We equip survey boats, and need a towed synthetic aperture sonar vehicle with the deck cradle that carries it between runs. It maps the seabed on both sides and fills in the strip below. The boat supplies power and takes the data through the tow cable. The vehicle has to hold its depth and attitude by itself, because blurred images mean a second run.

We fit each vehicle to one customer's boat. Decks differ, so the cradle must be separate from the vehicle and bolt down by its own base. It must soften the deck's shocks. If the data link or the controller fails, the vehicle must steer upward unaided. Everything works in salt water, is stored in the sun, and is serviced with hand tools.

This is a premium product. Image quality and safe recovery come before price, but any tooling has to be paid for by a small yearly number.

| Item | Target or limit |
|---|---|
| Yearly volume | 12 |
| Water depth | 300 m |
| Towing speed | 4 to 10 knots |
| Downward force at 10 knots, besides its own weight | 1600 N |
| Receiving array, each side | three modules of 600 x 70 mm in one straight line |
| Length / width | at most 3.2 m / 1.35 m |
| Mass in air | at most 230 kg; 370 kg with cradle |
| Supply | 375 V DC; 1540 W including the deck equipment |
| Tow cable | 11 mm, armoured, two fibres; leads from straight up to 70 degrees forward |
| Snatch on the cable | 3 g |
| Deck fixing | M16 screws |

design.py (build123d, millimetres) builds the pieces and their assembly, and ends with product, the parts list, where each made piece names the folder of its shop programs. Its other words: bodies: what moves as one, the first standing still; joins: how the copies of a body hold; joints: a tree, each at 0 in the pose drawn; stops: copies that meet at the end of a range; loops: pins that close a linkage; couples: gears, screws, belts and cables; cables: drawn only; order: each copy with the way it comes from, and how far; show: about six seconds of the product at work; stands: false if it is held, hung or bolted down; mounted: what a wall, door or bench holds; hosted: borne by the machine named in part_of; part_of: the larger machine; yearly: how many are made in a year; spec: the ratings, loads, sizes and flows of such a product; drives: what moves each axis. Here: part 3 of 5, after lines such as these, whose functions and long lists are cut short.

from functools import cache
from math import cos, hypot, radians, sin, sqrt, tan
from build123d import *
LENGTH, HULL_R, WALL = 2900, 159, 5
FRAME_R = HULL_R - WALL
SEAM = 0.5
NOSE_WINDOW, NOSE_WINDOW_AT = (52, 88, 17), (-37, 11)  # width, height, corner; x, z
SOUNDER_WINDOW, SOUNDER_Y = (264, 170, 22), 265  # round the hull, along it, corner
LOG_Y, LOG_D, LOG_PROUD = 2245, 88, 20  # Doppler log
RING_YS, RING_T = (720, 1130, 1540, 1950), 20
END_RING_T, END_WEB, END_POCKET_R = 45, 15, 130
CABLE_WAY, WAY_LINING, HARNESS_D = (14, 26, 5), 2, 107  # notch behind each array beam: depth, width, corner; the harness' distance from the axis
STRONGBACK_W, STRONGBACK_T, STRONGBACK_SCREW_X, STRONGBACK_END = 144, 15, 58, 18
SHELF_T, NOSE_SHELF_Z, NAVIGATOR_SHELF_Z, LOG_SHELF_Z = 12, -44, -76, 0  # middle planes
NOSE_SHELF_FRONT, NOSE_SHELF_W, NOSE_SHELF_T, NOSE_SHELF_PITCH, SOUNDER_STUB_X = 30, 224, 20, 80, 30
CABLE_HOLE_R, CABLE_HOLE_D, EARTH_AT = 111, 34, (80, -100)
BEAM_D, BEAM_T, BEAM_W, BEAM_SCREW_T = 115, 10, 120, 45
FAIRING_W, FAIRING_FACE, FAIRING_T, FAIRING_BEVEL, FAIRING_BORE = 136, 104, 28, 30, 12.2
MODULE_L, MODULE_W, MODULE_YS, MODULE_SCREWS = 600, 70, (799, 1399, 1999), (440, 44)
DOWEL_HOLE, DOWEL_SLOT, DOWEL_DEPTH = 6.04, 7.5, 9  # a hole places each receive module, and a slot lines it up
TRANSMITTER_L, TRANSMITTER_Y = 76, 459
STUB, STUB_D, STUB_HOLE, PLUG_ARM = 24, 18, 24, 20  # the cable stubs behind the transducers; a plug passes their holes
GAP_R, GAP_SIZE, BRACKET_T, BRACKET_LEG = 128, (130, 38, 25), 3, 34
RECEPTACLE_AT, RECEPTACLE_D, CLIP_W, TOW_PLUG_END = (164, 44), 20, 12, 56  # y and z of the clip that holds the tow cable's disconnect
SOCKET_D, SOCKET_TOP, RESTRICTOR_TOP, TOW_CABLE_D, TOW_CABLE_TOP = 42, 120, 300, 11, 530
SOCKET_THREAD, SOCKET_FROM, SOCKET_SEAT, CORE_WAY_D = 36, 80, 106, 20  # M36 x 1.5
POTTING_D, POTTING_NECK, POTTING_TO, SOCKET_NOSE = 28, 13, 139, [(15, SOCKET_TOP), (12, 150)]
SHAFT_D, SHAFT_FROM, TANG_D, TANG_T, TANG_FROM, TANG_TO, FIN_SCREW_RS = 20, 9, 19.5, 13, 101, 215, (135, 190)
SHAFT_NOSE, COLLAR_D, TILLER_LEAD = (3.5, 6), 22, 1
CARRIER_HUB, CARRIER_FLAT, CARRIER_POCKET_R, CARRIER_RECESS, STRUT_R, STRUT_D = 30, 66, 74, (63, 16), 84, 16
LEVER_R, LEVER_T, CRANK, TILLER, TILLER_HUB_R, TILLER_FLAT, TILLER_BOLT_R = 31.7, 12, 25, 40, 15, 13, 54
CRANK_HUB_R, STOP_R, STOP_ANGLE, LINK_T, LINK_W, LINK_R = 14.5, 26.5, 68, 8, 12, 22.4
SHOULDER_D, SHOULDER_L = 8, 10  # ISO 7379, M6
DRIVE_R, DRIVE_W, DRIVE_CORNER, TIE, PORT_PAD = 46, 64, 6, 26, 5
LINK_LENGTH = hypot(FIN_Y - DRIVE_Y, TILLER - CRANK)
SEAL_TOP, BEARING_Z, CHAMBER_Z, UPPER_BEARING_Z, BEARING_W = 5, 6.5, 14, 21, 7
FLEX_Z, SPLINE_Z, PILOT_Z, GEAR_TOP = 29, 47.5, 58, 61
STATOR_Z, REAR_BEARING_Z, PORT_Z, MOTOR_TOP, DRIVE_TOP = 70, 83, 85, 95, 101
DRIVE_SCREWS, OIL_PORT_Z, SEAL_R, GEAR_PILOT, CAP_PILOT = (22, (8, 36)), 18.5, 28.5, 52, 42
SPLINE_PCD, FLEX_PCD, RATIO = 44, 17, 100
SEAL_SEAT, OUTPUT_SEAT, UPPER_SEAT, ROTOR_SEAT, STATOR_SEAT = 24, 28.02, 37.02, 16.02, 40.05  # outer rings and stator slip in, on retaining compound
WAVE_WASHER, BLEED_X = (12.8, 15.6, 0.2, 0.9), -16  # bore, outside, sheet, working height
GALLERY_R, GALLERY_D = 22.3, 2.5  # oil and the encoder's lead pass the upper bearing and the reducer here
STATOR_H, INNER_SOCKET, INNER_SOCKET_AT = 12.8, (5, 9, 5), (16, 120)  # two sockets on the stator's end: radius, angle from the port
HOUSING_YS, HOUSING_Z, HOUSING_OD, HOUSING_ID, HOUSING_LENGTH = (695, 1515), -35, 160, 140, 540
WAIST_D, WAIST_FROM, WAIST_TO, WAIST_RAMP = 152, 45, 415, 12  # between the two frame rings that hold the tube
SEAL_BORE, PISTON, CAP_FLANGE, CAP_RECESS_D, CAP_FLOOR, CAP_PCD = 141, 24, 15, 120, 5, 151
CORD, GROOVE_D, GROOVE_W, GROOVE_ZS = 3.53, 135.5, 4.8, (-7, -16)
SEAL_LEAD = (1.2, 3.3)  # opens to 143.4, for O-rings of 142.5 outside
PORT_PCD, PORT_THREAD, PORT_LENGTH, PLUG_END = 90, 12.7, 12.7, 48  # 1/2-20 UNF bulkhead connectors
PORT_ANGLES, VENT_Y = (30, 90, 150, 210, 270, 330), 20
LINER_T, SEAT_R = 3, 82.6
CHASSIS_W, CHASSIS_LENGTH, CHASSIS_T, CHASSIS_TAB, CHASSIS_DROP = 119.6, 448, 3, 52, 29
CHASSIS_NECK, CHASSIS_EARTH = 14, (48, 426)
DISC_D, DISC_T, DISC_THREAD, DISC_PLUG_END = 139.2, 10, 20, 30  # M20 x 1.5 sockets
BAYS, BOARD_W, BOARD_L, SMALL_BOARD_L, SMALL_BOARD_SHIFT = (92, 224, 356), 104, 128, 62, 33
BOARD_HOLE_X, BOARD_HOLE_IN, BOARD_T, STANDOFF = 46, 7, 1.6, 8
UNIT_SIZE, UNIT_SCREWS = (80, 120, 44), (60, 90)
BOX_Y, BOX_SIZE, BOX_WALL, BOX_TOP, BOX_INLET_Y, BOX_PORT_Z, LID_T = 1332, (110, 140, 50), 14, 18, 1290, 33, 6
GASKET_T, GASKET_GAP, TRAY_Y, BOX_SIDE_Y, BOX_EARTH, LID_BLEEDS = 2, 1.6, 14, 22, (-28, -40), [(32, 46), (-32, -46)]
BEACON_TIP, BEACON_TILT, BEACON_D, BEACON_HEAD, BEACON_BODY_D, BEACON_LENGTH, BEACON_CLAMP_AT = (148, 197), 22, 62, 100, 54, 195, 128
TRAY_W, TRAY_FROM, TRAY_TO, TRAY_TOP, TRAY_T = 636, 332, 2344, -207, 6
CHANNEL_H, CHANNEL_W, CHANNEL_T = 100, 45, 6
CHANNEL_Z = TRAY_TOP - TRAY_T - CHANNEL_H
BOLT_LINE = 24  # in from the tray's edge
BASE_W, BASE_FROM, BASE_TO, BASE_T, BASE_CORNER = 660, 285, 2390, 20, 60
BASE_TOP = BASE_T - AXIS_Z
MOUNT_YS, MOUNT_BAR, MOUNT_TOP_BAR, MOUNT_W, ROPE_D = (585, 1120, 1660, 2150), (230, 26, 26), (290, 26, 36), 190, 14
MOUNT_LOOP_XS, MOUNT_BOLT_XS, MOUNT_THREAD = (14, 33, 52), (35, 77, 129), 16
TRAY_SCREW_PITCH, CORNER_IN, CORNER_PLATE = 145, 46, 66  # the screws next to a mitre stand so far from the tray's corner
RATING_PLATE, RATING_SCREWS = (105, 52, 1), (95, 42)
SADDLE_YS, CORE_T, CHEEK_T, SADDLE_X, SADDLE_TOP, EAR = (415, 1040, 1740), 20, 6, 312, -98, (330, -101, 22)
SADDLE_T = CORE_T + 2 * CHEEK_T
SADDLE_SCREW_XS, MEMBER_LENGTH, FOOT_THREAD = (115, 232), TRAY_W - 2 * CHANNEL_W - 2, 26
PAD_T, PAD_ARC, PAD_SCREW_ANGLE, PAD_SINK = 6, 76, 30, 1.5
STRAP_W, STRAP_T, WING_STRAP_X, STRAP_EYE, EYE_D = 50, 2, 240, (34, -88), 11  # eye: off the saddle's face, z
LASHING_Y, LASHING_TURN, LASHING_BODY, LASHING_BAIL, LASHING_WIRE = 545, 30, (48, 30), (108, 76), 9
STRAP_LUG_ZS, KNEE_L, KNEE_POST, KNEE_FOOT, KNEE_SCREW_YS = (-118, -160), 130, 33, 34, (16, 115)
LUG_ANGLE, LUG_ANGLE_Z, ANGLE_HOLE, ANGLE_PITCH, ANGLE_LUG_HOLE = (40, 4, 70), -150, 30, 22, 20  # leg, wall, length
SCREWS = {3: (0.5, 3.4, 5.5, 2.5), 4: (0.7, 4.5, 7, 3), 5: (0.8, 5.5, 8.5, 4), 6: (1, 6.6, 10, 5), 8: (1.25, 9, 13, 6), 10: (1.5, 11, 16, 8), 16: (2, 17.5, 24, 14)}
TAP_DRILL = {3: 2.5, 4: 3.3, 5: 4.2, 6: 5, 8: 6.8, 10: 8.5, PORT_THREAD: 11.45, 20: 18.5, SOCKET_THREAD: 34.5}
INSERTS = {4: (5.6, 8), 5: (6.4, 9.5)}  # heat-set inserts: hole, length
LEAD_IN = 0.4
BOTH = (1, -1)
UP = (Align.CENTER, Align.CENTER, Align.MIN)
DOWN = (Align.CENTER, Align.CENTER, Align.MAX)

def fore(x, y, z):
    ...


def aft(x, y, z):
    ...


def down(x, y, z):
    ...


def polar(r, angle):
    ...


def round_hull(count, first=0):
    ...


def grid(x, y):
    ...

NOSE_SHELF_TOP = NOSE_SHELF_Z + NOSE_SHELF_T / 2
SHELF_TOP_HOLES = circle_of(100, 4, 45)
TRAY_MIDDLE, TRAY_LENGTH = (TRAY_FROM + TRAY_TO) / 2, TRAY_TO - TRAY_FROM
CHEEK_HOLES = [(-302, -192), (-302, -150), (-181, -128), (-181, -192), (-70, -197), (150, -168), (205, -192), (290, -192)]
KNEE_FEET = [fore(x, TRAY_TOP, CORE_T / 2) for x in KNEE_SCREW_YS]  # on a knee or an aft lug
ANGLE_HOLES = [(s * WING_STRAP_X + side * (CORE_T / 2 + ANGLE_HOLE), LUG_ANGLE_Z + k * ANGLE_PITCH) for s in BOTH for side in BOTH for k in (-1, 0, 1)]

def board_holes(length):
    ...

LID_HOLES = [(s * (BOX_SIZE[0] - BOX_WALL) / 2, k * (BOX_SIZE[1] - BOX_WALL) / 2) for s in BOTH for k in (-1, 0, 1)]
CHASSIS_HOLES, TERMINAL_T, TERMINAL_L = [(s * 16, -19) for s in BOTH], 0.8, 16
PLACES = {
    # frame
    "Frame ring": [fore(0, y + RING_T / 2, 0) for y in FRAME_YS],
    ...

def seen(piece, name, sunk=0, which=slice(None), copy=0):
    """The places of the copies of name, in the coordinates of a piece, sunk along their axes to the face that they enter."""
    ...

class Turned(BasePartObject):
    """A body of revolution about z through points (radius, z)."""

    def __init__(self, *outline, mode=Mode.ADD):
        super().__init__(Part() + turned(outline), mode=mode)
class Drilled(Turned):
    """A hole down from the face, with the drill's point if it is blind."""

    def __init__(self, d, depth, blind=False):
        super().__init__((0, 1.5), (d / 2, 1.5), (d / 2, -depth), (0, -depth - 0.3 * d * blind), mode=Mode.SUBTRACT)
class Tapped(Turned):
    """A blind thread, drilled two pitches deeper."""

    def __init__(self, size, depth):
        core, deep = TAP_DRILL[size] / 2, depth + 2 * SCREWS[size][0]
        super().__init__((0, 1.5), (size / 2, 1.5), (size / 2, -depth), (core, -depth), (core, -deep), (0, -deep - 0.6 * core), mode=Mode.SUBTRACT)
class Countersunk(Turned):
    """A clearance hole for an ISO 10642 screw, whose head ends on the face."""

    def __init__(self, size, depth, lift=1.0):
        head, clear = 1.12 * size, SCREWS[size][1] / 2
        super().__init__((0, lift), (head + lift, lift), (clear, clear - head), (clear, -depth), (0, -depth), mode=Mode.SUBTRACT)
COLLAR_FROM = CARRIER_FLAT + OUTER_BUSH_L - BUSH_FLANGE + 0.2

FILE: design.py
def make_fin_shaft():
    """Its nose finds the tiller, its collar stops on the outer bush, and the tang's flats show how its cross hole lies."""
    r, tang, collar = SHAFT_D / 2 - 0.03, TANG_D / 2, COLLAR_D / 2
    with BuildPart() as shaft:
        Turned((0, SHAFT_FROM), (r - SHAFT_NOSE[0], SHAFT_FROM), (r, SHAFT_FROM + SHAFT_NOSE[1]), (r, COLLAR_FROM), (collar, COLLAR_FROM), (collar, TANG_FROM - 2), (tang, TANG_FROM),
               (tang, TANG_TO - 1), (tang - 1, TANG_TO), (0, TANG_TO))
        with Locations(*((0, s * (TANG_T + SHAFT_D) / 2, TANG_FROM) for s in BOTH)):
            Box(SHAFT_D, SHAFT_D, TANG_TO, align=UP, mode=Mode.SUBTRACT)
        with Locations(Pos(SHAFT_D / 2, 0, TILLER_BOLT_R) * Rot(0, 90, 0)):
            Drilled(SHOULDER_D, 8.5, blind=True)  # H7, for the tiller bolt's shoulder
            Drilled(6, SHAFT_D + 1)
        with Locations(*((0, 0, z) for z in FIN_SCREW_RS)):
            Cylinder(2, SHAFT_D, rotation=(90, 0, 0), mode=Mode.SUBTRACT)
    return shaft.part


def make_tiller():
    high, r = CARRIER_HUB + CARRIER_FLAT - 2 * LEVER_R, SHAFT_D / 2
    with BuildPart() as tiller:
        with BuildSketch():
            Circle(TILLER_HUB_R)
        extrude(amount=high)
        with BuildSketch() as arm:
            Circle(TILLER_HUB_R)
            with Locations((0, TILLER / 2)):
                SlotCenterToCenter(TILLER, 16, rotation=90)
            fillet(arm.vertices().filter_by(lambda v: 0 < v.Y < TILLER_HUB_R), 6.5)
        extrude(amount=LEVER_T)
        Box(2 * TILLER_FLAT, 4 * TILLER, 2 * CARRIER_FLAT, mode=Mode.INTERSECT)
        chamfer(tiller.faces().sort_by(Axis.X)[-1].edges().filter_by(Axis.Y), TILLER_LEAD)  # leads it in between the bushes
        Turned((0, 0), (r + TILLER_LEAD, 0), (r, TILLER_LEAD), (r, high - TILLER_LEAD), (r + TILLER_LEAD, high), (0, high), mode=Mode.SUBTRACT)
        with Locations((0, TILLER)):
            Hole(3)
        with Locations(*seen("Tiller", "Tiller bolt", -SHOULDER_L, slice(1))):
            Drilled(SHOULDER_D, TILLER_FLAT)
    return tiller.part


def make_crank():
    """Its arm meets the heads of the stop screws at 23 degrees of fin, before the link can touch the carrier at 24."""
    with BuildPart() as crank:
        with BuildSketch():
            Circle(CRANK_HUB_R)
            with Locations((0, CRANK / 2)):
                SlotCenterToCenter(CRANK, 16, rotation=90)
        extrude(amount=LEVER_T)
        Hole(7.5)
        with Locations((0, CRANK)):
            Hole(3)
        with Locations((0, 0, LEVER_T / 2)):
            Cylinder(2.5, 2 * CRANK_HUB_R + 2, rotation=(0, 90, 0), mode=Mode.SUBTRACT)
    return crank.part


def make_link():
    with BuildPart() as link:
        with BuildSketch():
            with Locations((LINK_LENGTH / 2, 0)):
                Rectangle(LINK_LENGTH, LINK_W)
            with Locations((0, 0), (LINK_LENGTH, 0)):
                Circle(8)
        extrude(amount=LINK_T)
        with Locations((0, 0), (LINK_LENGTH, 0)):
            Hole(5)
    return link.part


# Fin actuator, full of oil


def seal_groove(z):
    return [(SEAL_R - 1.05, z - 1.15), (SEAL_R + 1.05, z - 1.15), (SEAL_R + 1.05, z), (SEAL_R - 1.05, z)]


def mouth(r, z, opens=1):
    """The lead-in of a bore that opens up (1) or down (-1), as points in rising order."""
    return [(r, z - opens * LEAD_IN), (r + LEAD_IN, z)][::opens]


def pilot(d, depth):
    return [(0, 0), (0, -depth), (d / 2 - 0.03 - LEAD_IN, -depth), (d / 2 - 0.03, LEAD_IN - depth), (d / 2 - 0.03, 0)]


def make_gear_housing():
    with BuildPart() as housing:
        with BuildSketch():
            RectangleRounded(DRIVE_W, DRIVE_W, DRIVE_CORNER)
        extrude(amount=GEAR_TOP)
        # seats of the shaft seal, the two bearings with the encoder between them, the circular spline and the motor housing
        Turned((0, 0), *mouth(SEAL_SEAT / 2, 0, -1), (SEAL_SEAT / 2, SEAL_TOP), (10.75, SEAL_TOP), (10.75, BEARING_Z), (OUTPUT_SEAT / 2, BEARING_Z), *mouth(OUTPUT_SEAT / 2, CHAMBER_Z), (17.5, CHAMBER_Z),
               (17.5, UPPER_BEARING_Z), (UPPER_SEAT / 2, UPPER_BEARING_Z), *mouth(UPPER_SEAT / 2, UPPER_BEARING_Z + BEARING_W), (19, UPPER_BEARING_Z + BEARING_W), (19, SPLINE_Z), (25, SPLINE_Z), *mouth(25, SPLINE_Z + 6),
               (GEAR_PILOT / 2, SPLINE_Z + 6), *mouth(GEAR_PILOT / 2, GEAR_TOP), (0, GEAR_TOP), mode=Mode.SUBTRACT)
        Turned(*seal_groove(GEAR_TOP), mode=Mode.SUBTRACT)
        with Locations(*seen("Gear housing", "Spline screw", 6, slice(6))):
            Tapped(3, 7.5)
        with Locations(*seen("Gear housing", "Tie screw", DRIVE_TOP - GEAR_TOP, slice(4))):
            Tapped(4, 12)
        with Locations(*seen("Gear housing", "Actuator screw", END_WEB, slice(4))):
            Tapped(5, 12)
        with Locations(*seen("Gear housing", "Stop screw", which=slice(2))):
            Tapped(6, 11.5)
        with Locations(*seen("Gear housing", "Oil nipple", which=slice(1))):
            Drilled(TAP_DRILL[5], 16)
            Drilled(5, 7)
        with Locations((GALLERY_R, 0, SPLINE_Z)):
            Drilled(GALLERY_D, SPLINE_Z - OIL_PORT_Z)
    return housing.part


def make_motor_housing():
    top, low = MOTOR_TOP - GEAR_TOP, PILOT_Z - GEAR_TOP
    stator = STATOR_Z - GEAR_TOP
    with BuildPart() as housing:
        with BuildSketch():
            with Locations((PORT_PAD / 2, 0)):
                RectangleRounded(DRIVE_W + PORT_PAD, DRIVE_W, DRIVE_CORNER)
        extrude(amount=top)
        Turned(*pilot(GEAR_PILOT, -low))
        # seats of the bearing, the stator and the cap
        Turned((0, low), (6.75, low), (6.75, low + 1), (ROTOR_SEAT / 2, low + 1), *mouth(ROTOR_SEAT / 2, low + 6.5), (19.25, low + 6.5), (19.25, stator), (STATOR_SEAT / 2, stator),
               *mouth(STATOR_SEAT / 2, stator + 9), (CAP_PILOT / 2, stator + 9), *mouth(CAP_PILOT / 2, top), (0, top), mode=Mode.SUBTRACT)
        Turned(*seal_groove(top), mode=Mode.SUBTRACT)
        with GridLocations(2 * TIE, 2 * TIE, 2, 2):
            Hole(2.25)
        with Locations(down(GALLERY_R, 0, low)):
            Drilled(GALLERY_D, PORT_Z - PILOT_Z)
        with Locations(*seen("Motor housing", "Connector", which=slice(1))):
            Drilled(TAP_DRILL[PORT_THREAD], PORT_PAD + 14)
            Drilled(PORT_THREAD, PORT_LENGTH + 0.3)
    return housing.part


def make_actuator_cap():
    """The rotor's rear bearing floats in it, against a wave washer. Oil goes in at the nipple, and the air leaves by the plug here."""
    low = REAR_BEARING_Z - MOTOR_TOP
    seat = low + 5 + WAVE_WASHER[3]
    with BuildPart() as cap:
        with BuildSketch():
            RectangleRounded(DRIVE_W, DRIVE_W, DRIVE_CORNER)
        extrude(amount=DRIVE_TOP - MOTOR_TOP)
        Turned(*pilot(CAP_PILOT, 2.5))
        Cylinder(11, -low, align=DOWN)
        Turned((0, low), *mouth(ROTOR_SEAT / 2, low, -1), (ROTOR_SEAT / 2, seat), (6, seat), (6, low + 7), (0, low + 7), mode=Mode.SUBTRACT)
        with Locations(*seen("Actuator cap", "Bleed plug", which=slice(1))):
            Drilled(5, DRIVE_TOP - MOTOR_TOP + 2.5)
        with Locations(*seen("Actuator cap", "Tie screw", which=slice(4))):
            Countersunk(4, DRIVE_TOP - MOTOR_TOP)
    return cap.part


def make_output_shaft():
    low, r, flange = LEVER_R - DRIVE_R, 7.503, 12.503  # k5 in the bearings
    shoulder, ring = BEARING_Z + BEARING_W, CHAMBER_Z + 3.5
    with BuildPart() as shaft:
        Turned((0, low), (r - 0.8, low), (r - 0.015, low + 0.8), (r - 0.015, -1), (r, -0.5), (r, shoulder), (8.8, shoulder), (8.8, ring), (12.48, ring), (12.48, UPPER_BEARING_Z - 0.4), (flange, UPPER_BEARING_Z),
               (flange, FLEX_Z - LEAD_IN), (flange - LEAD_IN, FLEX_Z), (5.49, FLEX_Z), (5.49, FLEX_Z + 2), (5, FLEX_Z + 2.5), (0, FLEX_Z + 2.5))
        with Locations(*seen("Output shaft", "Flexspline screw", 5, slice(6))):
            Tapped(3, 6)
        with Locations((0, 0, low + LEVER_T / 2)):
            Cylinder(2.5, 2 * r + 2, rotation=(0, 90, 0), mode=Mode.SUBTRACT)
    return shaft.part


def make_rotor_shaft():
    seat = 4.002  # k5 in the bearings
    front, rotor, rear = PILOT_Z + 1 - SPLINE_Z, STATOR_Z - 2 - SPLINE_Z, REAR_BEARING_Z - SPLINE_Z
    with BuildPart() as shaft:
        Turned((0, 0), (2.6, 0), (2.99, 0.4), (2.99, 10), (3.7, 10), (seat, 10.3), (seat, front + 5), (5.2, front + 5), (5.2, rotor - 2), (10, rotor - 2), (10, rotor), (8.48, rotor), (8.48, rotor + 12),
               (5.2, rotor + 12), (5.2, rear), (seat, rear), (seat, rear + 4.7), (3.7, rear + 5), (0, rear + 5))
    return shaft.part


def make_clamp_ring():
    with BuildPart() as ring:
        Cylinder(11.5, 2, align=UP)
        Hole(4.5)
        with PolarLocations(FLEX_PCD / 2, 6):
            Hole(1.7)
    return ring.part


# Pressure housings and junction box

WAIST = [(HOUSING_OD / 2, WAIST_FROM), (WAIST_D / 2, WAIST_FROM + WAIST_RAMP), (WAIST_D / 2, WAIST_TO - WAIST_RAMP), (HOUSING_OD / 2, WAIST_TO)]


def make_housing_tube():
    """The waist's 6 mm wall bears 57 MPa at the test's 45 bar, and would collapse above 100 bar."""
    outer, inner, seal = HOUSING_OD / 2, HOUSING_ID / 2, SEAL_BORE / 2
    end = [(inner, PISTON + 3), (seal, PISTON + 2), (seal, SEAL_LEAD[1]), (seal + SEAL_LEAD[0], 0), (outer, 0)]
    with BuildPart() as tube:
        Turned(*end, *WAIST, *((r, HOUSING_LENGTH - z) for r, z in reversed(end)))
        with Locations(*seen("Housing tube", "Cap screw", CAP_FLANGE, slice(12))):
            Tapped(4, 12)
    return tube.part


def make_housing_cap():
    r, root = SEAL_BORE / 2 - 0.05, GROOVE_D / 2
    grooves = [p for z in GROOVE_ZS for p in ((r, z + GROOVE_W / 2), (root, z + GROOVE_W / 2), (root, z - GROOVE_W / 2), (r, z - GROOVE_W / 2))]
    with BuildPart() as cap:
        Turned((0, CAP_FLANGE), (HOUSING_OD / 2 - 0.5, CAP_FLANGE), (HOUSING_OD / 2, CAP_FLANGE - 0.5), (HOUSING_OD / 2, 0), (r, 0), *grooves, (r, 1 - PISTON), (r - 1, -PISTON),
               (CAP_RECESS_D / 2 + 1, -PISTON), (CAP_RECESS_D / 2, 1 - PISTON), (CAP_RECESS_D / 2, -CAP_FLOOR), (0, -CAP_FLOOR))
        with Locations(*seen("Housing cap", "Cap screw", which=slice(6))):
            Drilled(4.5, CAP_FLANGE)
        with Locations((0, 0, CAP_FLANGE)):
            with PolarLocations(CAP_PCD / 2, 3, 30):
                Drilled(4, CAP_FLANGE)  # three M4 screws jack it out against the O-rings' 2.5 kN
            with Locations(*(polar(PORT_PCD / 2, angle) for angle in PORT_ANGLES), (0, VENT_Y)):
                Drilled(PORT_THREAD, CAP_FLANGE + CAP_FLOOR)
        with Locations(*seen("Housing cap", "Chassis screw", CHASSIS_T, slice(2)), (0, 0, CAP_FLANGE)):
            Tapped(5, 11)
    return cap.part


LINER_ARC = 356


def make_housing_liner():
    """A strip bonded round the housing, with its ends at the side."""
    with BuildPart() as liner:
        with BuildSketch(Plane.XZ):
            with Locations((HOUSING_OD / 2 + 0.03, 0)):
                Rectangle(LINER_T, RING_T, align=Align.MIN)
        revolve(axis=Axis.Z, revolution_arc=LINER_ARC)
    return liner.part


def make_chassis():
    """One tab is screwed to the near cap, and the other to the disc."""
    t = CHASSIS_T
    with BuildPart() as chassis:
        with BuildSketch(Plane.YZ) as tab:
            Polygon((0, -CHASSIS_DROP), (t, -CHASSIS_DROP), (t, -t / 2), (CHASSIS_NECK, -t / 2), (CHASSIS_NECK, t / 2), (0, t / 2), align=None)
            fillet(tab.vertices().sort_by_distance((0, t / 2))[0], 2 * t)
            fillet(tab.vertices().sort_by_distance((t, -t / 2))[0], t)
        extrude(amount=CHASSIS_TAB / 2, both=True)
        with Locations(*seen("Chassis", "Chassis screw", which=slice(2))):
            Drilled(5.5, t)
        mirror(about=Plane.ZX.offset(CHASSIS_LENGTH / 2))
        with BuildSketch(Plane.XY.offset(-t / 2)):
            with Locations((0, CHASSIS_LENGTH / 2)):
                RectangleRounded(CHASSIS_W, CHASSIS_LENGTH - 2 * CHASSIS_NECK, 4)
        extrude(amount=t)
        with Locations((*CHASSIS_EARTH, t / 2)):
            Drilled(5.5, t)
        with Locations(*seen("Chassis", "Unit screw", which=slice(12))):
            Drilled(3.4, t)
        with Locations(*seen("Chassis", "Standoff", which=slice(16, None), copy=1), *seen("Chassis", "Standoff", which=slice(4, 8))):
            Drilled(3, t)
    return chassis.part


def make_chassis_disc():
    """Carries the chassis' far end in the tube, and the sockets that the far cap's leads are plugged into, within a finger's reach of the mouth."""
    with BuildPart() as disc:
        Cylinder(DISC_D / 2, DISC_T, align=UP)
        with Locations(*(polar(PORT_PCD / 2, angle) for angle in PORT_ANGLES)):
            Hole(DISC_THREAD / 2)
        with Locations(*CHASSIS_HOLES):
            Hole(2.5)
        with Locations((0, VENT_Y - 4)):
            Hole(12)  # lets the air through
    return disc.part


def board(length):
    with BuildPart() as blank:
        with BuildSketch():
            Rectangle(BOARD_W, length)
            with Locations(*board_holes(length)):
                Circle(1.6, mode=Mode.SUBTRACT)
        extrude(amount=BOARD_T)
    return blank.part


def make_power_board():
    return board(BOARD_L)


def make_transmit_board():
    return board(BOARD_L)


def make_autopilot_board():
    return board(BOARD_L)


def make_fin_driver_board():
    return board(SMALL_BOARD_L)


BOX_CAVITY = (BOX_SIZE[0] - 2 * BOX_WALL, BOX_SIZE[1] - 2 * BOX_WALL, 10)


def make_junction_box():
    with BuildPart() as box:
        with BuildSketch():
            RectangleRounded(*BOX_SIZE[:2], 7)
        extrude(amount=-BOX_SIZE[2])
        with BuildSketch(Plane.XY.offset(-BOX_TOP)):
            RectangleRounded(*BOX_CAVITY)
        extrude(amount=-BOX_SIZE[2], mode=Mode.SUBTRACT)
        with Locations(*seen("Junction box", "Box screw", STRONGBACK_T)):
            Tapped(5, 17)
        with Locations(*seen("Junction box", "Lid screw", LID_T + GASKET_GAP)):
            Tapped(4, 14)
        with Locations(*seen("Junction box", "Splice tray screw", 10)):
            Tapped(4, 7.5)
        with Locations(*seen("Junction box", "Connector", which=slice(4, 7)), *seen("Junction box", "Box compensator")):
            Drilled(PORT_THREAD, BOX_TOP)
        with Locations(*seen("Junction box", "Earth terminal", which=slice(2, 8, 5))):
            Tapped(5, 10.5)
    return box.part


def make_box_gasket():
    with BuildPart() as gasket:
        with BuildSketch():
            RectangleRounded(*BOX_SIZE[:2], 7)
            RectangleRounded(*BOX_CAVITY, mode=Mode.SUBTRACT)
            with Locations(*LID_HOLES):
                Circle(2.25, mode=Mode.SUBTRACT)
        extrude(amount=GASKET_T)
    return gasket.part


def make_box_lid():
    """The box is filled on the bench, lid up, by one plug while the air leaves by the other."""
    with BuildPart() as lid:
        with BuildSketch():
            RectangleRounded(*BOX_SIZE[:2], 7)
            with Locations(*LID_HOLES):
                Circle(2.25, mode=Mode.SUBTRACT)
        extrude(amount=LID_T)
        with Locations(*LID_BLEEDS):
            Hole(2.5)
    return lid.part

# Cradle


def make_base_plate():
    with BuildPart() as plate:
        with BuildSketch() as plan:
            with Locations((0, (BASE_FROM + BASE_TO) / 2)):
                Rectangle(BASE_W, BASE_TO - BASE_FROM)
            chamfer(plan.vertices(), BASE_CORNER)
            with Locations((0, 950), (0, 1725)):
                RectangleRounded(400, 660, 100, mode=Mode.SUBTRACT)  # lightening
            with Locations(*((p.position.X, p.position.Y) for p in PLACES["Deck bolt"])):
                Circle(8.75, mode=Mode.SUBTRACT)
        extrude(amount=BASE_T)
        with Locations(*seen("Base plate", "Mount foot bolt", MOUNT_BAR[2])):
            Drilled(8, BASE_T)
        with Locations(*seen("Base plate", "Base screw")):
            Countersunk(16, BASE_T)
    return plate.part


def channel(name, length):
    """Flanges outward, mitred at both ends."""
    on_it = lambda screw, sunk: [p for p in seen(name, screw, sunk) if abs(p.position.Y + BOLT_LINE) < 0.1]
    with BuildPart() as bar:
        with BuildSketch(Plane.YZ):
            Rectangle(CHANNEL_W, CHANNEL_H, align=(Align.MAX, Align.MIN))
            with Locations((0, CHANNEL_T)):
                Rectangle(CHANNEL_W - CHANNEL_T, CHANNEL_H - 2 * CHANNEL_T, align=(Align.MAX, Align.MIN), mode=Mode.SUBTRACT)
        extrude(amount=length / 2, both=True)
        with BuildSketch():
            end = length / 2 - SEAM
            Polygon((end, 0), (-end, 0), (CHANNEL_W - end, -CHANNEL_W), (end - CHANNEL_W, -CHANNEL_W), align=None)
        extrude(amount=CHANNEL_H, mode=Mode.INTERSECT)
        with Locations(*on_it("Mount bolt", 0), *on_it("Corner bolt", 0)):
            Drilled(9, CHANNEL_T)
        with Locations(*on_it("Tray screw", TRAY_T)):
            Drilled(6.6, CHANNEL_T)
        if name == "Side channel":
            with Locations(*((s * (TRAY_MIDDLE - LASHING_Y), -BOLT_LINE, CHANNEL_H) for s in BOTH)):
                Drilled(11, CHANNEL_T)
            with Locations(*seen(name, "Plate screw", RATING_PLATE[2], copy=1)):
                Drilled(3, CHANNEL_T)
    return bar.part


def make_side_channel():
    return channel("Side channel", TRAY_LENGTH)


def make_end_channel():
    return channel("End channel", TRAY_W)


def make_cross_member():
    """Lies flat under the tray at each saddle. The outer screws lift its ends and the saddle presses its middle, so it takes the straps' bending off the saddle's waist"""
    low = (Align.CENTER, Align.MIN)
    with BuildPart() as member:
        with BuildSketch(Plane.YZ):
            Rectangle(CHANNEL_H, CHANNEL_W, align=low)
            with Locations((0, CHANNEL_T)):
                Rectangle(CHANNEL_H - 2 * CHANNEL_T, CHANNEL_W, align=low, mode=Mode.SUBTRACT)
        extrude(amount=MEMBER_LENGTH / 2, both=True)
        with Locations(*seen("Cross member", "Saddle screw", which=slice(4)), *seen("Cross member", "Knee screw", which=slice(0, 4, 2), copy=1)):
            Drilled(9, CHANNEL_T)
    return member.part


def make_corner_plate():
    """Ties the lower flanges across a mitre."""
    with BuildPart() as plate:
        with BuildSketch():
            RectangleRounded(CORNER_PLATE, CORNER_PLATE, 3, align=Align.MIN)
        extrude(amount=CHANNEL_T)
        with Locations((CORNER_IN, BOLT_LINE), (BOLT_LINE, CORNER_IN)):
            Hole(4)
    return plate.part


def make_rating_plate():
    with BuildPart() as plate:
        with BuildSketch():
            RectangleRounded(*RATING_PLATE[:2], 3)
            with GridLocations(*RATING_SCREWS, 2, 2):
                Circle(1.7, mode=Mode.SUBTRACT)
        extrude(amount=RATING_PLATE[2])
    return plate.part


def make_tray_plate():
    with BuildPart() as plate:
        with BuildSketch():
            RectangleRounded(TRAY_W, TRAY_LENGTH, 3)
            for a, b in zip(SADDLE_YS, (*SADDLE_YS[1:], TRAY_TO - 40)):
                with Locations((0, (a + b) / 2 - TRAY_MIDDLE)):
                    RectangleRounded(400, b - a - 150, 130, mode=Mode.SUBTRACT)
        extrude(amount=TRAY_T)
        with Locations(*seen("Tray plate", "Tray screw")):
            Countersunk(6, TRAY_T)
        with Locations(*seen("Tray plate", "Saddle screw"), *seen("Tray plate", "Knee screw")):
            Drilled(9, TRAY_T + CHANNEL_T)
        with Locations(*seen("Tray plate", "Lashing ring")):
            Drilled(11, TRAY_T)
    return plate.part


def saddle_section(top_x, slope):
    """An ear at each side, and between them a vee that falls from top_x at that slope."""
    x, z, r = EAR
    side = [(SADDLE_X, TRAY_TOP), (SADDLE_X, -175), (x + r * 0.7, z - r * 0.7), (x, SADDLE_TOP), (top_x, SADDLE_TOP)]
    with BuildSketch(mode=Mode.PRIVATE) as section:
        Polygon(*side, (0, SADDLE_TOP - top_x * tan(radians(slope))), *((-a, b) for a, b in reversed(side)), align=None)
        fillet([v for v in section.vertices() if abs(v.X) < 1 or abs(v.Y + 175) < 1], 60)
        with Locations((x, z), (-x, z)):
            Circle(r)
            Circle(EYE_D / 2, mode=Mode.SUBTRACT)
    return section.sketch


ANCHOR_HOLES = [(s * WING_STRAP_X, z) for s in BOTH for z in STRAP_LUG_ZS]


def make_saddle_core():
    """The straps pull on the cheeks, the lugs and the knees; its screws tie it to the tray and the cross member."""
    with BuildPart() as core:
        with BuildSketch():
            add(saddle_section(HULL_R * 1.15, 17))
            Circle(HULL_R + PAD_T, mode=Mode.SUBTRACT)
        extrude(amount=CORE_T)
        with Locations(*((s * x, z) for x, z in CHEEK_HOLES for s in BOTH)):
            Hole(3)
        with Locations(*ANCHOR_HOLES):
            Hole(4.5)
        with Locations(*ANGLE_HOLES):
            Hole(3.3)
        with Locations(*seen("Saddle core", "Saddle screw", TRAY_T + CHANNEL_T, slice(4))):
            Tapped(8, FOOT_THREAD)
        with Locations(*seen("Saddle core", "Pad screw", PAD_T - PAD_SINK, slice(3))):
            Tapped(4, 13)
    return core.part


def make_saddle_pad():
    """Grips the hull, so that it doesn't slide along the cradle."""
    with BuildPart() as pad:
        with BuildSketch(Plane.XZ):
            with Locations((HULL_R, 0)):
                Rectangle(PAD_T, CORE_T, align=Align.MIN)
        revolve(axis=Axis.Z, revolution_arc=PAD_ARC)
        with Locations(*seen("Saddle pad", "Pad screw", which=slice(3))):
            Countersunk(4, PAD_T, lift=PAD_SINK + 0.5)
    return pad.part


def make_fore_saddle_cheek():
    with BuildPart() as cheek:
        extrude(saddle_section(212, 24), CHEEK_T)
        with Locations(*((x, z, CHEEK_T) for x, z in CHEEK_HOLES)):
            Countersunk(6, CHEEK_T)
    return cheek.part


def make_aft_saddle_cheek():
    """The same plate, with holes for the lugs' angles."""
    with BuildPart() as cheek:
        add(make_fore_saddle_cheek())
        with Locations(*((x, z, CHEEK_T) for x, z in ANGLE_HOLES)):
            Countersunk(6, CHEEK_T)
    return cheek.part


def make_saddle_cheek():
    """The middle saddle's, with holes for the screws that join knee and lug."""
    with BuildPart() as cheek:
        add(make_aft_saddle_cheek())
        with Locations(*ANCHOR_HOLES):
            Hole(4.5)
    return cheek.part


def eye_plate(*outline):
    """A plate that stands out from a saddle's face between two angles, with an eye for a strap."""
    out, z = STRAP_EYE
    with BuildPart() as plate:
        with BuildSketch():
            Polygon(*outline, (out, z), (0, z - 12), align=None)
            with Locations(STRAP_EYE):
                Circle(18)
                Circle(EYE_D / 2, mode=Mode.SUBTRACT)
        extrude(amount=CORE_T)
        with Locations(*((ANGLE_LUG_HOLE, LUG_ANGLE_Z + s * ANGLE_PITCH) for s in BOTH)):
            Hole(3)
    return plate.part


def make_strap_lug():
    out, z = STRAP_EYE
    with BuildPart() as lug:
        add(eye_plate((0, -192), (out - 4, -192), (out + 18, z)))
        with Locations(*seen("Strap lug", "Anchor screw", KNEE_POST + SADDLE_T, slice(2))):
            Tapped(8, 17.5)
    return lug.part


def make_saddle_knee():
    """Takes the 320 N m with which a strap at 3.5 kN would tip the saddle into the tray, by two screws at 3 kN."""
    top, foot = STRAP_LUG_ZS[0] + 12, TRAY_TOP + KNEE_FOOT
    with BuildPart() as knee:
        with BuildSketch() as side:
            Polygon((0, TRAY_TOP), (KNEE_L, TRAY_TOP), (KNEE_L, foot), (KNEE_POST, foot), (KNEE_POST, top), (0, top), align=None)
            fillet([side.vertices().sort_by_distance(corner)[0] for corner in ((KNEE_POST, foot), (KNEE_L, foot))], 6)
        extrude(amount=CORE_T)
        with Locations(*seen("Saddle knee", "Anchor screw", which=slice(2))):
            Drilled(9, KNEE_POST)
        with Locations(*KNEE_FEET):
            Tapped(8, FOOT_THREAD)
    return knee.part


def make_aft_lug():
    """Lug and knee in one."""
    with BuildPart() as lug:
        add(eye_plate((0, TRAY_TOP), (KNEE_L, TRAY_TOP), (KNEE_L, TRAY_TOP + KNEE_FOOT), Vector(STRAP_EYE) + Vector(*polar(17, 45))))
        with Locations(*KNEE_FEET):
            Tapped(8, FOOT_THREAD)
    return lug.part


def make_lug_angle():
    leg, wall, length = LUG_ANGLE
    with BuildPart() as angle:
        with BuildSketch():
            Polygon((0, 0), (leg, 0), (leg, wall), (wall, wall), (wall, leg), (0, leg), align=None)
        extrude(amount=length / 2, both=True)
        with Locations(*seen("Lug angle", "Angle nut", which=slice(3)), *seen("Lug angle", "Angle lug screw", which=slice(2))):
            Drilled(6.6, wall)
    return angle.part


# Bought parts


def make_cap_screw(size, length):
    """ISO 4762"""
    head, key = SCREWS[size][2:]
    with BuildPart() as screw:
        Turned((0, -length), (0.4 * size, -length), (size / 2, 0.1 * size - length), (size / 2, 0), (head / 2, 0), (head / 2, 0.9 * size), (head / 2 - 0.1 * size, size), (0, size))
        with BuildSketch(Plane.XY.offset(size)):
            RegularPolygon(key / 2, 6, major_radius=False)
        extrude(amount=-0.55 * size, mode=Mode.SUBTRACT)
    return screw.part


def make_flush_screw(size, length):
    """ISO 10642"""
    with BuildPart() as screw:
        Turned((0, -length), (0.4 * size, -length), (size / 2, 0.1 * size - length), (size / 2, -0.62 * size), (1.12 * size, 0), (0, 0))
        with BuildSketch():
            RegularPolygon(0.31 * size, 6, major_radius=False)
        extrude(amount=-0.44 * size, mode=Mode.SUBTRACT)
    return screw.part


def make_hex_bolt(size, length):
    """ISO 4017"""
    flats, high = SCREWS[size][2], {8: 5.3, 10: 6.4, 16: 10}[size]
    with BuildPart() as bolt:
        with BuildSketch():
            RegularPolygon(flats / 2, 6, major_radius=False)
        extrude(amount=high)
        Turned((0, 0), (flats, 0), (flats / 2, high), (0, high), mode=Mode.INTERSECT)
        Turned((0, -length), (size / 2 - 0.6, -length), (size / 2, 0.6 - length), (size / 2, 0), (0, 0))
    return bolt.part


def make_ring(bore, outside, width):
    """A bearing's or an encoder's ring, a dowel, an anode or a washer, standing on z = 0."""
    with BuildPart() as ring:
        Turned((bore / 2, 0), (outside / 2 - 0.3, 0), (outside / 2, 0.3), (outside / 2, width - 0.3), (outside / 2 - 0.3, width), (bore / 2, width))
    return ring.part


def make_set_screw(size, length):
    """ISO 4026"""
    with BuildPart() as screw:
        Cylinder(size / 2, length, align=DOWN)
        with BuildSketch():
            RegularPolygon(size / 4, 6, major_radius=False)
        extrude(amount=-size / 2, mode=Mode.SUBTRACT)
    return screw.part


def make_o_ring(bore, cord):
    with BuildPart() as ring:
        Torus((bore + cord) / 2, cord / 2)
    return ring.part


def make_flanged_bush(bore, outside, length, flange, flange_t):
    with BuildPart() as bush:
        Turned((bore / 2, flange_t - length), (outside / 2, flange_t - length), (outside / 2, 0), (flange / 2, 0), (flange / 2, flange_t), (bore / 2, flange_t))
    return bush.part


def make_shoulder_screw(d=SHOULDER_D, length=SHOULDER_L):
    """ISO 7379; its shoulder ends on z = 0."""
    size, thread, head, high = {6: (5, 9.5, 10, 4.5), 8: (6, 11, 13, 5.5)}[d]
    r, neck, top = d / 2 - 0.015, size / 2 - 0.7, length + high
    with BuildPart() as screw:
        Turned((0, -thread), (size / 2, -thread), (size / 2, -2.6), (neck, -2), (neck, 0), (r, 0), (r, length), (head / 2, length), (head / 2, top), (0, top))
        with BuildSketch(Plane.XY.offset(top)):
            RegularPolygon(d / 4, 6, major_radius=False)
        extrude(amount=-0.6 * high, mode=Mode.SUBTRACT)
    return screw.part


def make_spring_pin():
    """ISO 8752, as it sits in its hole."""
    with BuildPart() as pin:
        Turned((1.5, 0), (2.1, 0), (2.51, 1), (2.51, 27), (2.1, 28), (1.5, 28))
        Box(3, 0.4, 28, align=(Align.MIN, Align.CENTER, Align.MIN), mode=Mode.SUBTRACT)
    return pin.part


def make_nut(size, high, collar=0):
    """ISO 4032, or with a collar ISO 7040"""
    flats = {5: 8, 6: 10, 10: 16}[size]
    with BuildPart() as nut:
        with BuildSketch():
            RegularPolygon(flats / 2, 6, major_radius=False)
        extrude(amount=high)
        if collar:
            Turned((0, high), (0.47 * flats, high), (0.4 * flats, high + collar), (0, high + collar))
        Hole(size / 2)
    return nut.part


def make_wave_washer():
    bore, outside, sheet, high = WAVE_WASHER
    rise = (high - sheet) / 2
    rims = [Edge.make_spline([(*polar(d / 2, a), rise + rise * cos(radians(3 * a))) for a in round_hull(36)], periodic=True) for d in (bore, outside)]
    with BuildPart() as washer:
        extrude(Face.make_surface_from_curves(*rims), amount=sheet, dir=(0, 0, 1))
    return washer.part


def make_earth_terminal():
    with BuildPart() as terminal:
        with BuildSketch():
            Circle(4.75)
            Rectangle(TERMINAL_L - 4, 4, align=(Align.MIN, Align.CENTER))
            Circle(2.65, mode=Mode.SUBTRACT)
        extrude(amount=TERMINAL_T)
        with Locations(Pos(TERMINAL_L, 0, 2.1) * Rot(0, 90, 0)):
            Cylinder(2, 6, align=DOWN)
    return terminal.part


def make_grommet():
    r = CABLE_HOLE_D / 2
    with BuildPart() as ring:
        Turned((r - 4, -2), (r + 1.5, -2), (r + 1.5, 0), (r, 0), (r, END_WEB), (r + 1.5, END_WEB), (r + 1.5, END_WEB + 2), (r - 4, END_WEB + 2))
    return ring.part


def make_edge_grommet():
    """Lines a frame ring's notch, with a lip on each side."""
    depth, width, corner = CABLE_WAY
    with BuildPart() as strip:
        for grow, x, length in ((0, -RING_T / 2, RING_T), (2, -RING_T / 2, -2), (2, RING_T / 2, 2)):
            with BuildSketch(Plane.YZ.offset(x)):
                for more, mode in ((grow, Mode.ADD), (-WAY_LINING, Mode.SUBTRACT)):
                    RectangleRounded(width + 2 * more, 2 * (depth + more), corner + more, mode=mode)
            extrude(amount=length)
        split(bisect_by=Plane.XY.offset(-0.5), keep=Keep.BOTTOM)
    return strip.part


def make_insert(size):
    hole, length = INSERTS[size]
    with BuildPart() as insert:
        Cylinder(hole / 2 + 0.02, length, align=DOWN)
        Hole(size / 2)
    return insert.part


def make_circlip():
    with BuildPart() as clip:
        with BuildSketch():
            with Locations((0, 0.6)):
                Circle(12)
            with Locations((0, -11.5)):
                RectangleRounded(10, 4, 1.5)
            Circle(9.5, mode=Mode.SUBTRACT)
            Rectangle(2, 20, align=(Align.CENTER, Align.MAX), mode=Mode.SUBTRACT)
        extrude(amount=1.2)
    return clip.part


def make_standoff():
    with BuildPart() as post:
        with BuildSketch():
            RegularPolygon(2.75, 6, major_radius=False)
        extrude(amount=STANDOFF)
        Cylinder(1.5, 6, align=DOWN)
        with Locations((0, 0, STANDOFF)):
            Drilled(3, 6)
    return post.part


def make_shaft_seal():
    with BuildPart() as seal:
        Turned((SEAL_SEAT / 2, 0), (SEAL_SEAT / 2, SEAL_TOP), (10.5, SEAL_TOP), (10.5, 1.3), (9, 1.3), (9, 4.4), (7.35, 4), (8, 1.6), (7.5, 0))
    return seal.part


def make_circular_spline():
    with BuildPart() as ring:
        Turned((17.82, 0), (24.5, 0), (25, 0.5), (25, 5.5), (24.5, 6), (17.82, 6))
        with PolarLocations(SPLINE_PCD / 2, 12):
            Hole(1.75)
    return ring.part


def make_flexspline():
    low = FLEX_Z - SPLINE_Z
    with BuildPart() as cup:
        Turned((5.5, low), (11.5, low), (11.5, low + 0.2), (16, low + 0.2), (17.45, low + 1.7), (17.45, -0.4), (17.65, 0), (17.65, 6), (17, 6), (17, low + 1.9), (15.7, low + 0.65),
               (11.5, low + 0.65), (11.5, low + 3), (5.5, low + 3))
        with PolarLocations(FLEX_PCD / 2, 6):
            Hole(1.75)
    return cup.part


def make_wave_generator():
    with BuildPart() as plug:
        Turned((3, 0), (16.9, 0), (16.9, 5.7), (15.6, 5.7), (15.6, 3), (13.6, 3), (13.6, 5.7), (7.3, 5.7), (7.3, 10), (3, 10))
        with Locations(Pos(7.3, 0, 8) * Rot(0, 90, 0)):
            Drilled(3, 7)
    return plug.part


def make_stator():
    with BuildPart() as stator:
        Turned((12.75, 0), (14, 0), (14, -2.6), (15, -3.6), (17.5, -3.6), (18.5, -2.6), (18.5, 0), (20, 0), (20, 8), (18.5, 8), (18.5, 11.6), (18.3, STATOR_H), (13.2, STATOR_H), (13.2, 11.6), (14, 11.6), (14, 8), (12.75, 8))
        with Locations((0, 0, 4)):
            with PolarLocations(12.75, 12):
                Box(2.4, 1.2, 8, mode=Mode.SUBTRACT)  # slot mouths between the teeth
    return stator.part


def make_rotor():
    with BuildPart() as rotor:
        Turned((8.5, -2), (12.35, -2), (12.35, 10), (8.5, 10))
        with Locations((0, 0, 4)):
            with PolarLocations(12.35, 14):
                Box(4, 0.5, 12, mode=Mode.SUBTRACT)  # between the magnets
    return rotor.part


def make_inner_socket():
    width, length, high = INNER_SOCKET
    with BuildPart() as socket:
        Box(*INNER_SOCKET, align=UP)
        with Locations((0, 0, high)):
            Box(width - 1.2, length - 1.2, high - 1.5, align=DOWN, mode=Mode.SUBTRACT)
    return socket.part


def make_inner_plug():
    """Small enough to pass the connector's port."""
    width, length, high = INNER_SOCKET
    with BuildPart() as plug:
        with Locations((0, 0, high)):
            Box(width - 1.3, length - 1.3, high - 1.6, align=DOWN)
            Box(width, length, high / 2, align=UP)
    return plug.part


def make_connector(thread):
    with BuildPart() as socket:
        with BuildSketch():
            RegularPolygon(9.5, 6, major_radius=False)
        extrude(amount=8)
        Turned((0, -thread), (PORT_THREAD / 2, -thread), (PORT_THREAD / 2, 0), (7.75, 0), (7.75, 24), (0, 24))
    return socket.part


def make_cable_plug():
    with BuildPart() as plug:
        Turned((7.75, 8), (11, 8), (11, 32), (8, 35), (5, PLUG_END), (0, PLUG_END), (0, 24), (7.75, 24))
    return plug.part


def make_port_fitting(*outline):
    """A plug, valve or compensator that is screwed into a connector's port by its hexagon."""
    with BuildPart() as fitting:
        with BuildSketch():
            RegularPolygon(9.5, 6, major_radius=False)
        extrude(amount=6)
        Turned((0, -PORT_LENGTH), (PORT_THREAD / 2, -PORT_LENGTH), (PORT_THREAD / 2, 6), *outline)
    return fitting.part


def make_port_plug():
    return make_port_fitting((0, 6))


def make_relief_valve():
    return make_port_fitting((8, 6), (8, 18), (9, 18), (9, 22), (0, 22))


def make_box_compensator():
    return make_port_fitting((18, 6), (22, 10), (22, 46), (18, 50), (0, 50))


def make_chassis_socket():
    with BuildPart() as socket:
        with BuildSketch():
            RegularPolygon(12, 6, major_radius=False)
        extrude(amount=3)
        Turned((0, -DISC_T - 1), (DISC_THREAD / 2, -DISC_T - 1), (DISC_THREAD / 2, 3), (8, 3), (8, 11), (0, 11))
    return socket.part


def make_chassis_plug():
    end = DISC_PLUG_END - DISC_T
    with BuildPart() as plug:
        Turned((8, 3), (10.5, 3), (10.5, 14), (5, end), (0, end), (0, 11), (8, 11))
    return plug.part


def make_tow_receptacle():
    r, half = RECEPTACLE_D / 2, CLIP_W / 2 + 0.3
    with BuildPart() as receptacle:
        Turned((0, -12), (5, -12), (r + 0.7, -half - 2), (r + 0.7, -half), (r, -half), (r, half), (r + 0.7, half), (r + 0.7, half + 2), (7, half + 2), (7, 24), (0, 24))
    return receptacle.part


def make_tow_plug():
    start = CLIP_W / 2 + 2.3
    with BuildPart() as plug:
        Turned((7, start), (9.5, start), (9.5, 34), (8, 36), (4.5, TOW_PLUG_END), (0, TOW_PLUG_END), (0, 24), (7, 24))
    return plug.part


def make_module_plug():
    """A tee that is moulded on the flank's harness and locked on a module's stub."""
    with BuildPart() as plug:
        Turned((0, -4), (9, -4), (11, -2), (11, 13), (0, 13))
        with Locations((0, 0, HARNESS_D - BEAM_D - BEAM_T + STUB)):
            Cylinder(5, 2 * PLUG_ARM, rotation=(0, 90, 0))
        Cylinder(STUB_D / 2, STUB, align=UP, mode=Mode.SUBTRACT)
    return plug.part


def make_bleed_plug():
    with BuildPart() as plug:
        Turned((0, -5), (2.5, -5), (2.5, 0), (4, 0), (4, 2.5), (3.5, 3), (0, 3))
        with BuildSketch(Plane.XY.offset(3)):
            RegularPolygon(1.25, 6, major_radius=False)
        extrude(amount=-2.5, mode=Mode.SUBTRACT)
    return plug.part


def make_oil_nipple():
    with BuildPart() as nipple:
        with BuildSketch():
            RegularPolygon(4, 6, major_radius=False)
        extrude(amount=4)
        Turned((0, -6), (2.5, -6), (2.5, 2), (2, 4), (2, 8), (2.6, 8), (1.8, 13), (0, 13))
        Hole(1)
    return nipple.part


def transducer(name, length, width, high, screws, sunk, count, stub):
    with BuildPart() as block:
        with BuildSketch():
            RectangleRounded(length, width, 6)
        extrude(amount=high)
        chamfer(block.edges().group_by(Axis.Z)[-1], 0.8)
        Cylinder(stub / 2, STUB, align=DOWN)
        with Locations(*seen(name, screws, sunk, count)):
            Drilled(5, 13)
        if name == "Receive module":
            hole, slot = (p * down(0, 0, BEAM_T - 2) for p in seen(name, "Module dowel", which=slice(2)))
            with Locations(hole):
                Drilled(DOWEL_HOLE, DOWEL_DEPTH)
            with BuildSketch(slot):
                SlotOverall(DOWEL_SLOT, DOWEL_HOLE)
            extrude(amount=-DOWEL_DEPTH, mode=Mode.SUBTRACT)
    return block.part


def make_receive_module():
    return transducer("Receive module", MODULE_L - 0.2, MODULE_W, FAIRING_T, "Module screw", BEAM_T, slice(4), STUB_D)


def make_transmitter():
    return transducer("Transmitter", TRANSMITTER_L, MODULE_W, FAIRING_T, "Module screw", BEAM_T, slice(12, 14), STUB_D)


def make_gap_filler():
    return transducer("Gap filler", *GAP_SIZE, "Gap filler screw", BRACKET_T, slice(2), 12)


def make_electronics_unit(fan=False):
    """A cased module, with cooling ribs, that hangs under the chassis; a fan on the ribs blows their heat at the sea-cooled tube."""
    with BuildPart() as unit:
        Box(*UNIT_SIZE, align=DOWN)
        with Locations((0, 0, -UNIT_SIZE[2])):
            with GridLocations(10, 0, 7, 1):
                Box(5, UNIT_SIZE[1], 12, mode=Mode.SUBTRACT)
        with Locations(*grid(*UNIT_SCREWS)):
            Drilled(3, 9)
        if fan:
            with BuildSketch(Plane.XY.offset(-UNIT_SIZE[2])):
                RectangleRounded(50, 50, 4)
                Circle(24, mode=Mode.SUBTRACT)
                Circle(12)
                with PolarLocations(18, 7):
                    Rectangle(14, 5)
            extrude(amount=-10)
    return unit.part


def make_splice_tray():
    with BuildPart() as tray:
        with BuildSketch():
            RectangleRounded(70, 64, 14)
        extrude(amount=10)
        with Locations((0, 0, 4)):
            Turned((18, 0), (28, 0), (28, 6), (18, 6), mode=Mode.SUBTRACT)
        with Locations(*seen("Splice tray", "Splice tray screw")):
            Drilled(4.5, 10)
    return tray.part


def standing_unit(outline, holes):
    with BuildPart() as unit:
        Turned(*outline)
        with Locations(*(down(x, y, 0) for x, y in holes)):
            Drilled(6, 11)
    return unit.part


def make_inertial_navigator():
    return standing_unit([(0, 0), (62, 0), (62, 14), (57, 14), (57, 112), (53, 116), (10, 116), (10, 130), (0, 130)], SHELF_TOP_HOLES)


def make_oil_compensator():
    return standing_unit([(0, 0), (58, 0), (58, 14), (45, 14), (45, 60), (50, 60), (50, 70), (45, 70), (45, 90), (14, 90), (14, 104), (0, 104)], SHELF_TOP_HOLES)


def make_doppler_log():
    high = HULL_R + LOG_PROUD - SHELF_T / 2
    with BuildPart() as log:
        Turned((0, 0), (62, 0), (62, 8), (LOG_D / 2, 8), (LOG_D / 2, high - 10), (18, high), (0, high))
        with Locations(*seen("Doppler log", "Log screw")):
            Drilled(6.6, 8)
    return log.part


def make_multibeam_sounder():
    with BuildPart() as head:
        with BuildSketch(Plane.XZ):
            Circle(FRAME_R - 3)
            with Locations((0, NOSE_SHELF_TOP - NOSE_SHELF_T)):
                Rectangle(226, HULL_R, align=(Align.CENTER, Align.MAX), mode=Mode.INTERSECT)
        extrude(amount=SOUNDER_WINDOW[1] / 2 - 4, both=True)
        with Locations((SOUNDER_STUB_X, 0, NOSE_SHELF_TOP - NOSE_SHELF_T)):
            Cylinder(9, NOSE_SHELF_T + 18, align=UP)
        with Locations(*seen("Multibeam sounder", "Sounder screw", NOSE_SHELF_T)):
            Drilled(6, 16)
    return head.part


def make_obstacle_sonar():
    with BuildPart() as sonar:
        with BuildSketch(Plane.XZ.offset(48)):
            RectangleRounded(NOSE_WINDOW[0] + 4, NOSE_WINDOW[1] + 2, 12, align=(Align.CENTER, Align.MIN))
        extrude(amount=-86)
        with Locations(down(0, 18, 0), down(0, -18, 0)):
            Drilled(5, 11)
    return sonar.part


def make_probe(d, length):
    """A small sensor that lies along the hull on a foot."""
    with BuildPart() as probe:
        Box(d * 0.6, 52, 14 + d / 4, align=UP)
        with Locations(aft(0, -length / 2, 12 + d / 2)):
            Turned((0, 0), (d / 2 - 3, 0), (d / 2, 3), (d / 2, length - 14), (7, length - 10), (7, length), (0, length))
        with Locations(down(0, 18, 0), down(0, -18, 0)):
            Drilled(5, 11)
    return probe.part


def make_sensor_breakout():
    with BuildPart() as block:
        Box(110, 52, 40, align=UP)
        fillet(block.edges().filter_by(Axis.Z), 5)
        with Locations(down(0, 18, 0), down(0, -18, 0)):
            Drilled(5, 11)
    return block.part


def make_beacon():
    r, body = BEACON_D / 2, BEACON_BODY_D / 2
    with BuildPart() as beacon:
        Turned((0, -1), (r - 3, -1), (r, -6), (r, 4 - BEACON_HEAD), (body, -BEACON_HEAD), (body, -BEACON_LENGTH), (7, -BEACON_LENGTH), (7, -BEACON_LENGTH - 8), (0, -BEACON_LENGTH - 8))
    return beacon.part


def make_beacon_face():
    with BuildPart() as face:
        Turned((0, -1), (20, -1), (19, 1), (0, 1))
    return face.part


def make_flasher():
    with BuildPart() as flasher:
        Turned((0, -70), (9, -70), (9, -8), (10, -8), (10, 0), (0, 0))
        Cylinder(15, 18, align=UP)
        with Locations((0, 0, 18)):
            Sphere(14.5)
    return flasher.part


def make_camera():
    with BuildPart() as camera:
        with Locations((0, 0, 46)):
            Box(68, 42, 50)
        fillet(camera.edges(), 7)
        with Locations(fore(12, -20, 52)):
            Turned((0, 0), (14, 0), (14, 8), (11, 8), (11, 6), (0, 6))
        with Locations((0, 0, -3)):
            Box(44, 50, 9, align=UP)
            Box(16, 16, 26, align=UP)
        with Locations(Pos(0, 0, 13) * Rot(0, 90, 0)):
            Turned((0, -14), (3, -14), (3, 30), (7, 32), (7, 42), (0, 42))  # thumb screw
        with Locations((0, 0, -HULL_R)):
            Cylinder(HULL_R, 100, rotation=(90, 0, 0), mode=Mode.SUBTRACT)
    return camera.part


def make_tow_cable():
    with BuildPart() as cable:
        Turned((0, SOCKET_FROM), (POTTING_D / 2 - 0.03, SOCKET_FROM), (POTTING_NECK / 2 - 0.03, POTTING_TO), (TOW_CABLE_D / 2, POTTING_TO), (TOW_CABLE_D / 2, TOW_CABLE_TOP), (0, TOW_CABLE_TOP))
    return cable.part


def make_bend_restrictor():
    def radius(z):
        return 10 + 12 * ((RESTRICTOR_TOP - 25 - z) / (RESTRICTOR_TOP - 25 - SOCKET_TOP)) ** 2

    ribs = [p for z in range(SOCKET_TOP + 10, RESTRICTOR_TOP - 25, 8) for p in ((radius(z) + 0.8, z), (radius(z + 4) - 0.5, z + 4))]
    with BuildPart() as boot:
        Turned((TOW_CABLE_D / 2, SOCKET_NOSE[-1][1]), *reversed(SOCKET_NOSE), (22, SOCKET_TOP), *ribs, (7.5, RESTRICTOR_TOP - 20), (7, RESTRICTOR_TOP), (TOW_CABLE_D / 2, RESTRICTOR_TOP))
    return boot.part


def make_ribbon_fairing():
    """Ribbons woven into the armour, against strumming."""
    with BuildPart() as ribbons:
        with Locations((0, 0, TOW_CABLE_TOP - 150)):
            Box(2, 6, 145, align=(Align.MIN, Align.CENTER, Align.MIN))
        for k, lean in enumerate((65, 110, 75, 120, 80, 100, 70)):
            with Locations(Pos(1, 0, TOW_CABLE_TOP - 140 + 20 * k) * Rot(0, 0, 25 * (k % 3 - 1)) * Rot(0, lean, 0)):
                Box(10, 1.5, 42, align=UP)
        with Locations((0, 0, TOW_CABLE_TOP - 150)):
            Cylinder(TOW_CABLE_D / 2 + 0.4, 145, align=UP)
        Cylinder(TOW_CABLE_D / 2, TOW_CABLE_TOP, align=UP, mode=Mode.SUBTRACT)
    return ribbons.part


def make_wire_rope_mount():
    high = CHANNEL_Z - BASE_TOP
    low, top = MOUNT_BAR[2] / 2, high - MOUNT_TOP_BAR[2] + MOUNT_BAR[2] / 2  # the rope's middle in the bars
    with BuildPart() as mount:
        for x in (s * x for x in MOUNT_LOOP_XS for s in BOTH):
            with BuildLine(Plane.YZ.offset(x)) as loop:
                EllipticalCenterArc((0, (low + top) / 2), (MOUNT_W - ROPE_D) / 2, (top - low) / 2, arc_size=360)
            with BuildSketch(Plane(loop.line @ 0, z_dir=loop.line % 0)):
                Circle(ROPE_D / 2)
            sweep(path=loop.line)
        for (length, width, thick), z, seam in ((MOUNT_BAR, 0, low), (MOUNT_TOP_BAR, high - MOUNT_TOP_BAR[2], top)):
            with Locations((0, 0, z)):
                Box(length, width, thick, align=UP)
            with Locations(*((s * length / 2, 0, seam) for s in BOTH)):
                Box(10, width, 1, mode=Mode.SUBTRACT)  # each bar is in two halves
        with Locations(*seen("Wire rope mount", "Mount foot bolt", which=slice(2))):
            Drilled(9, MOUNT_BAR[2])
        with Locations(*seen("Wire rope mount", "Mount bolt", CHANNEL_T, slice(6))):
            Drilled(8, MOUNT_THREAD)
    return mount.part
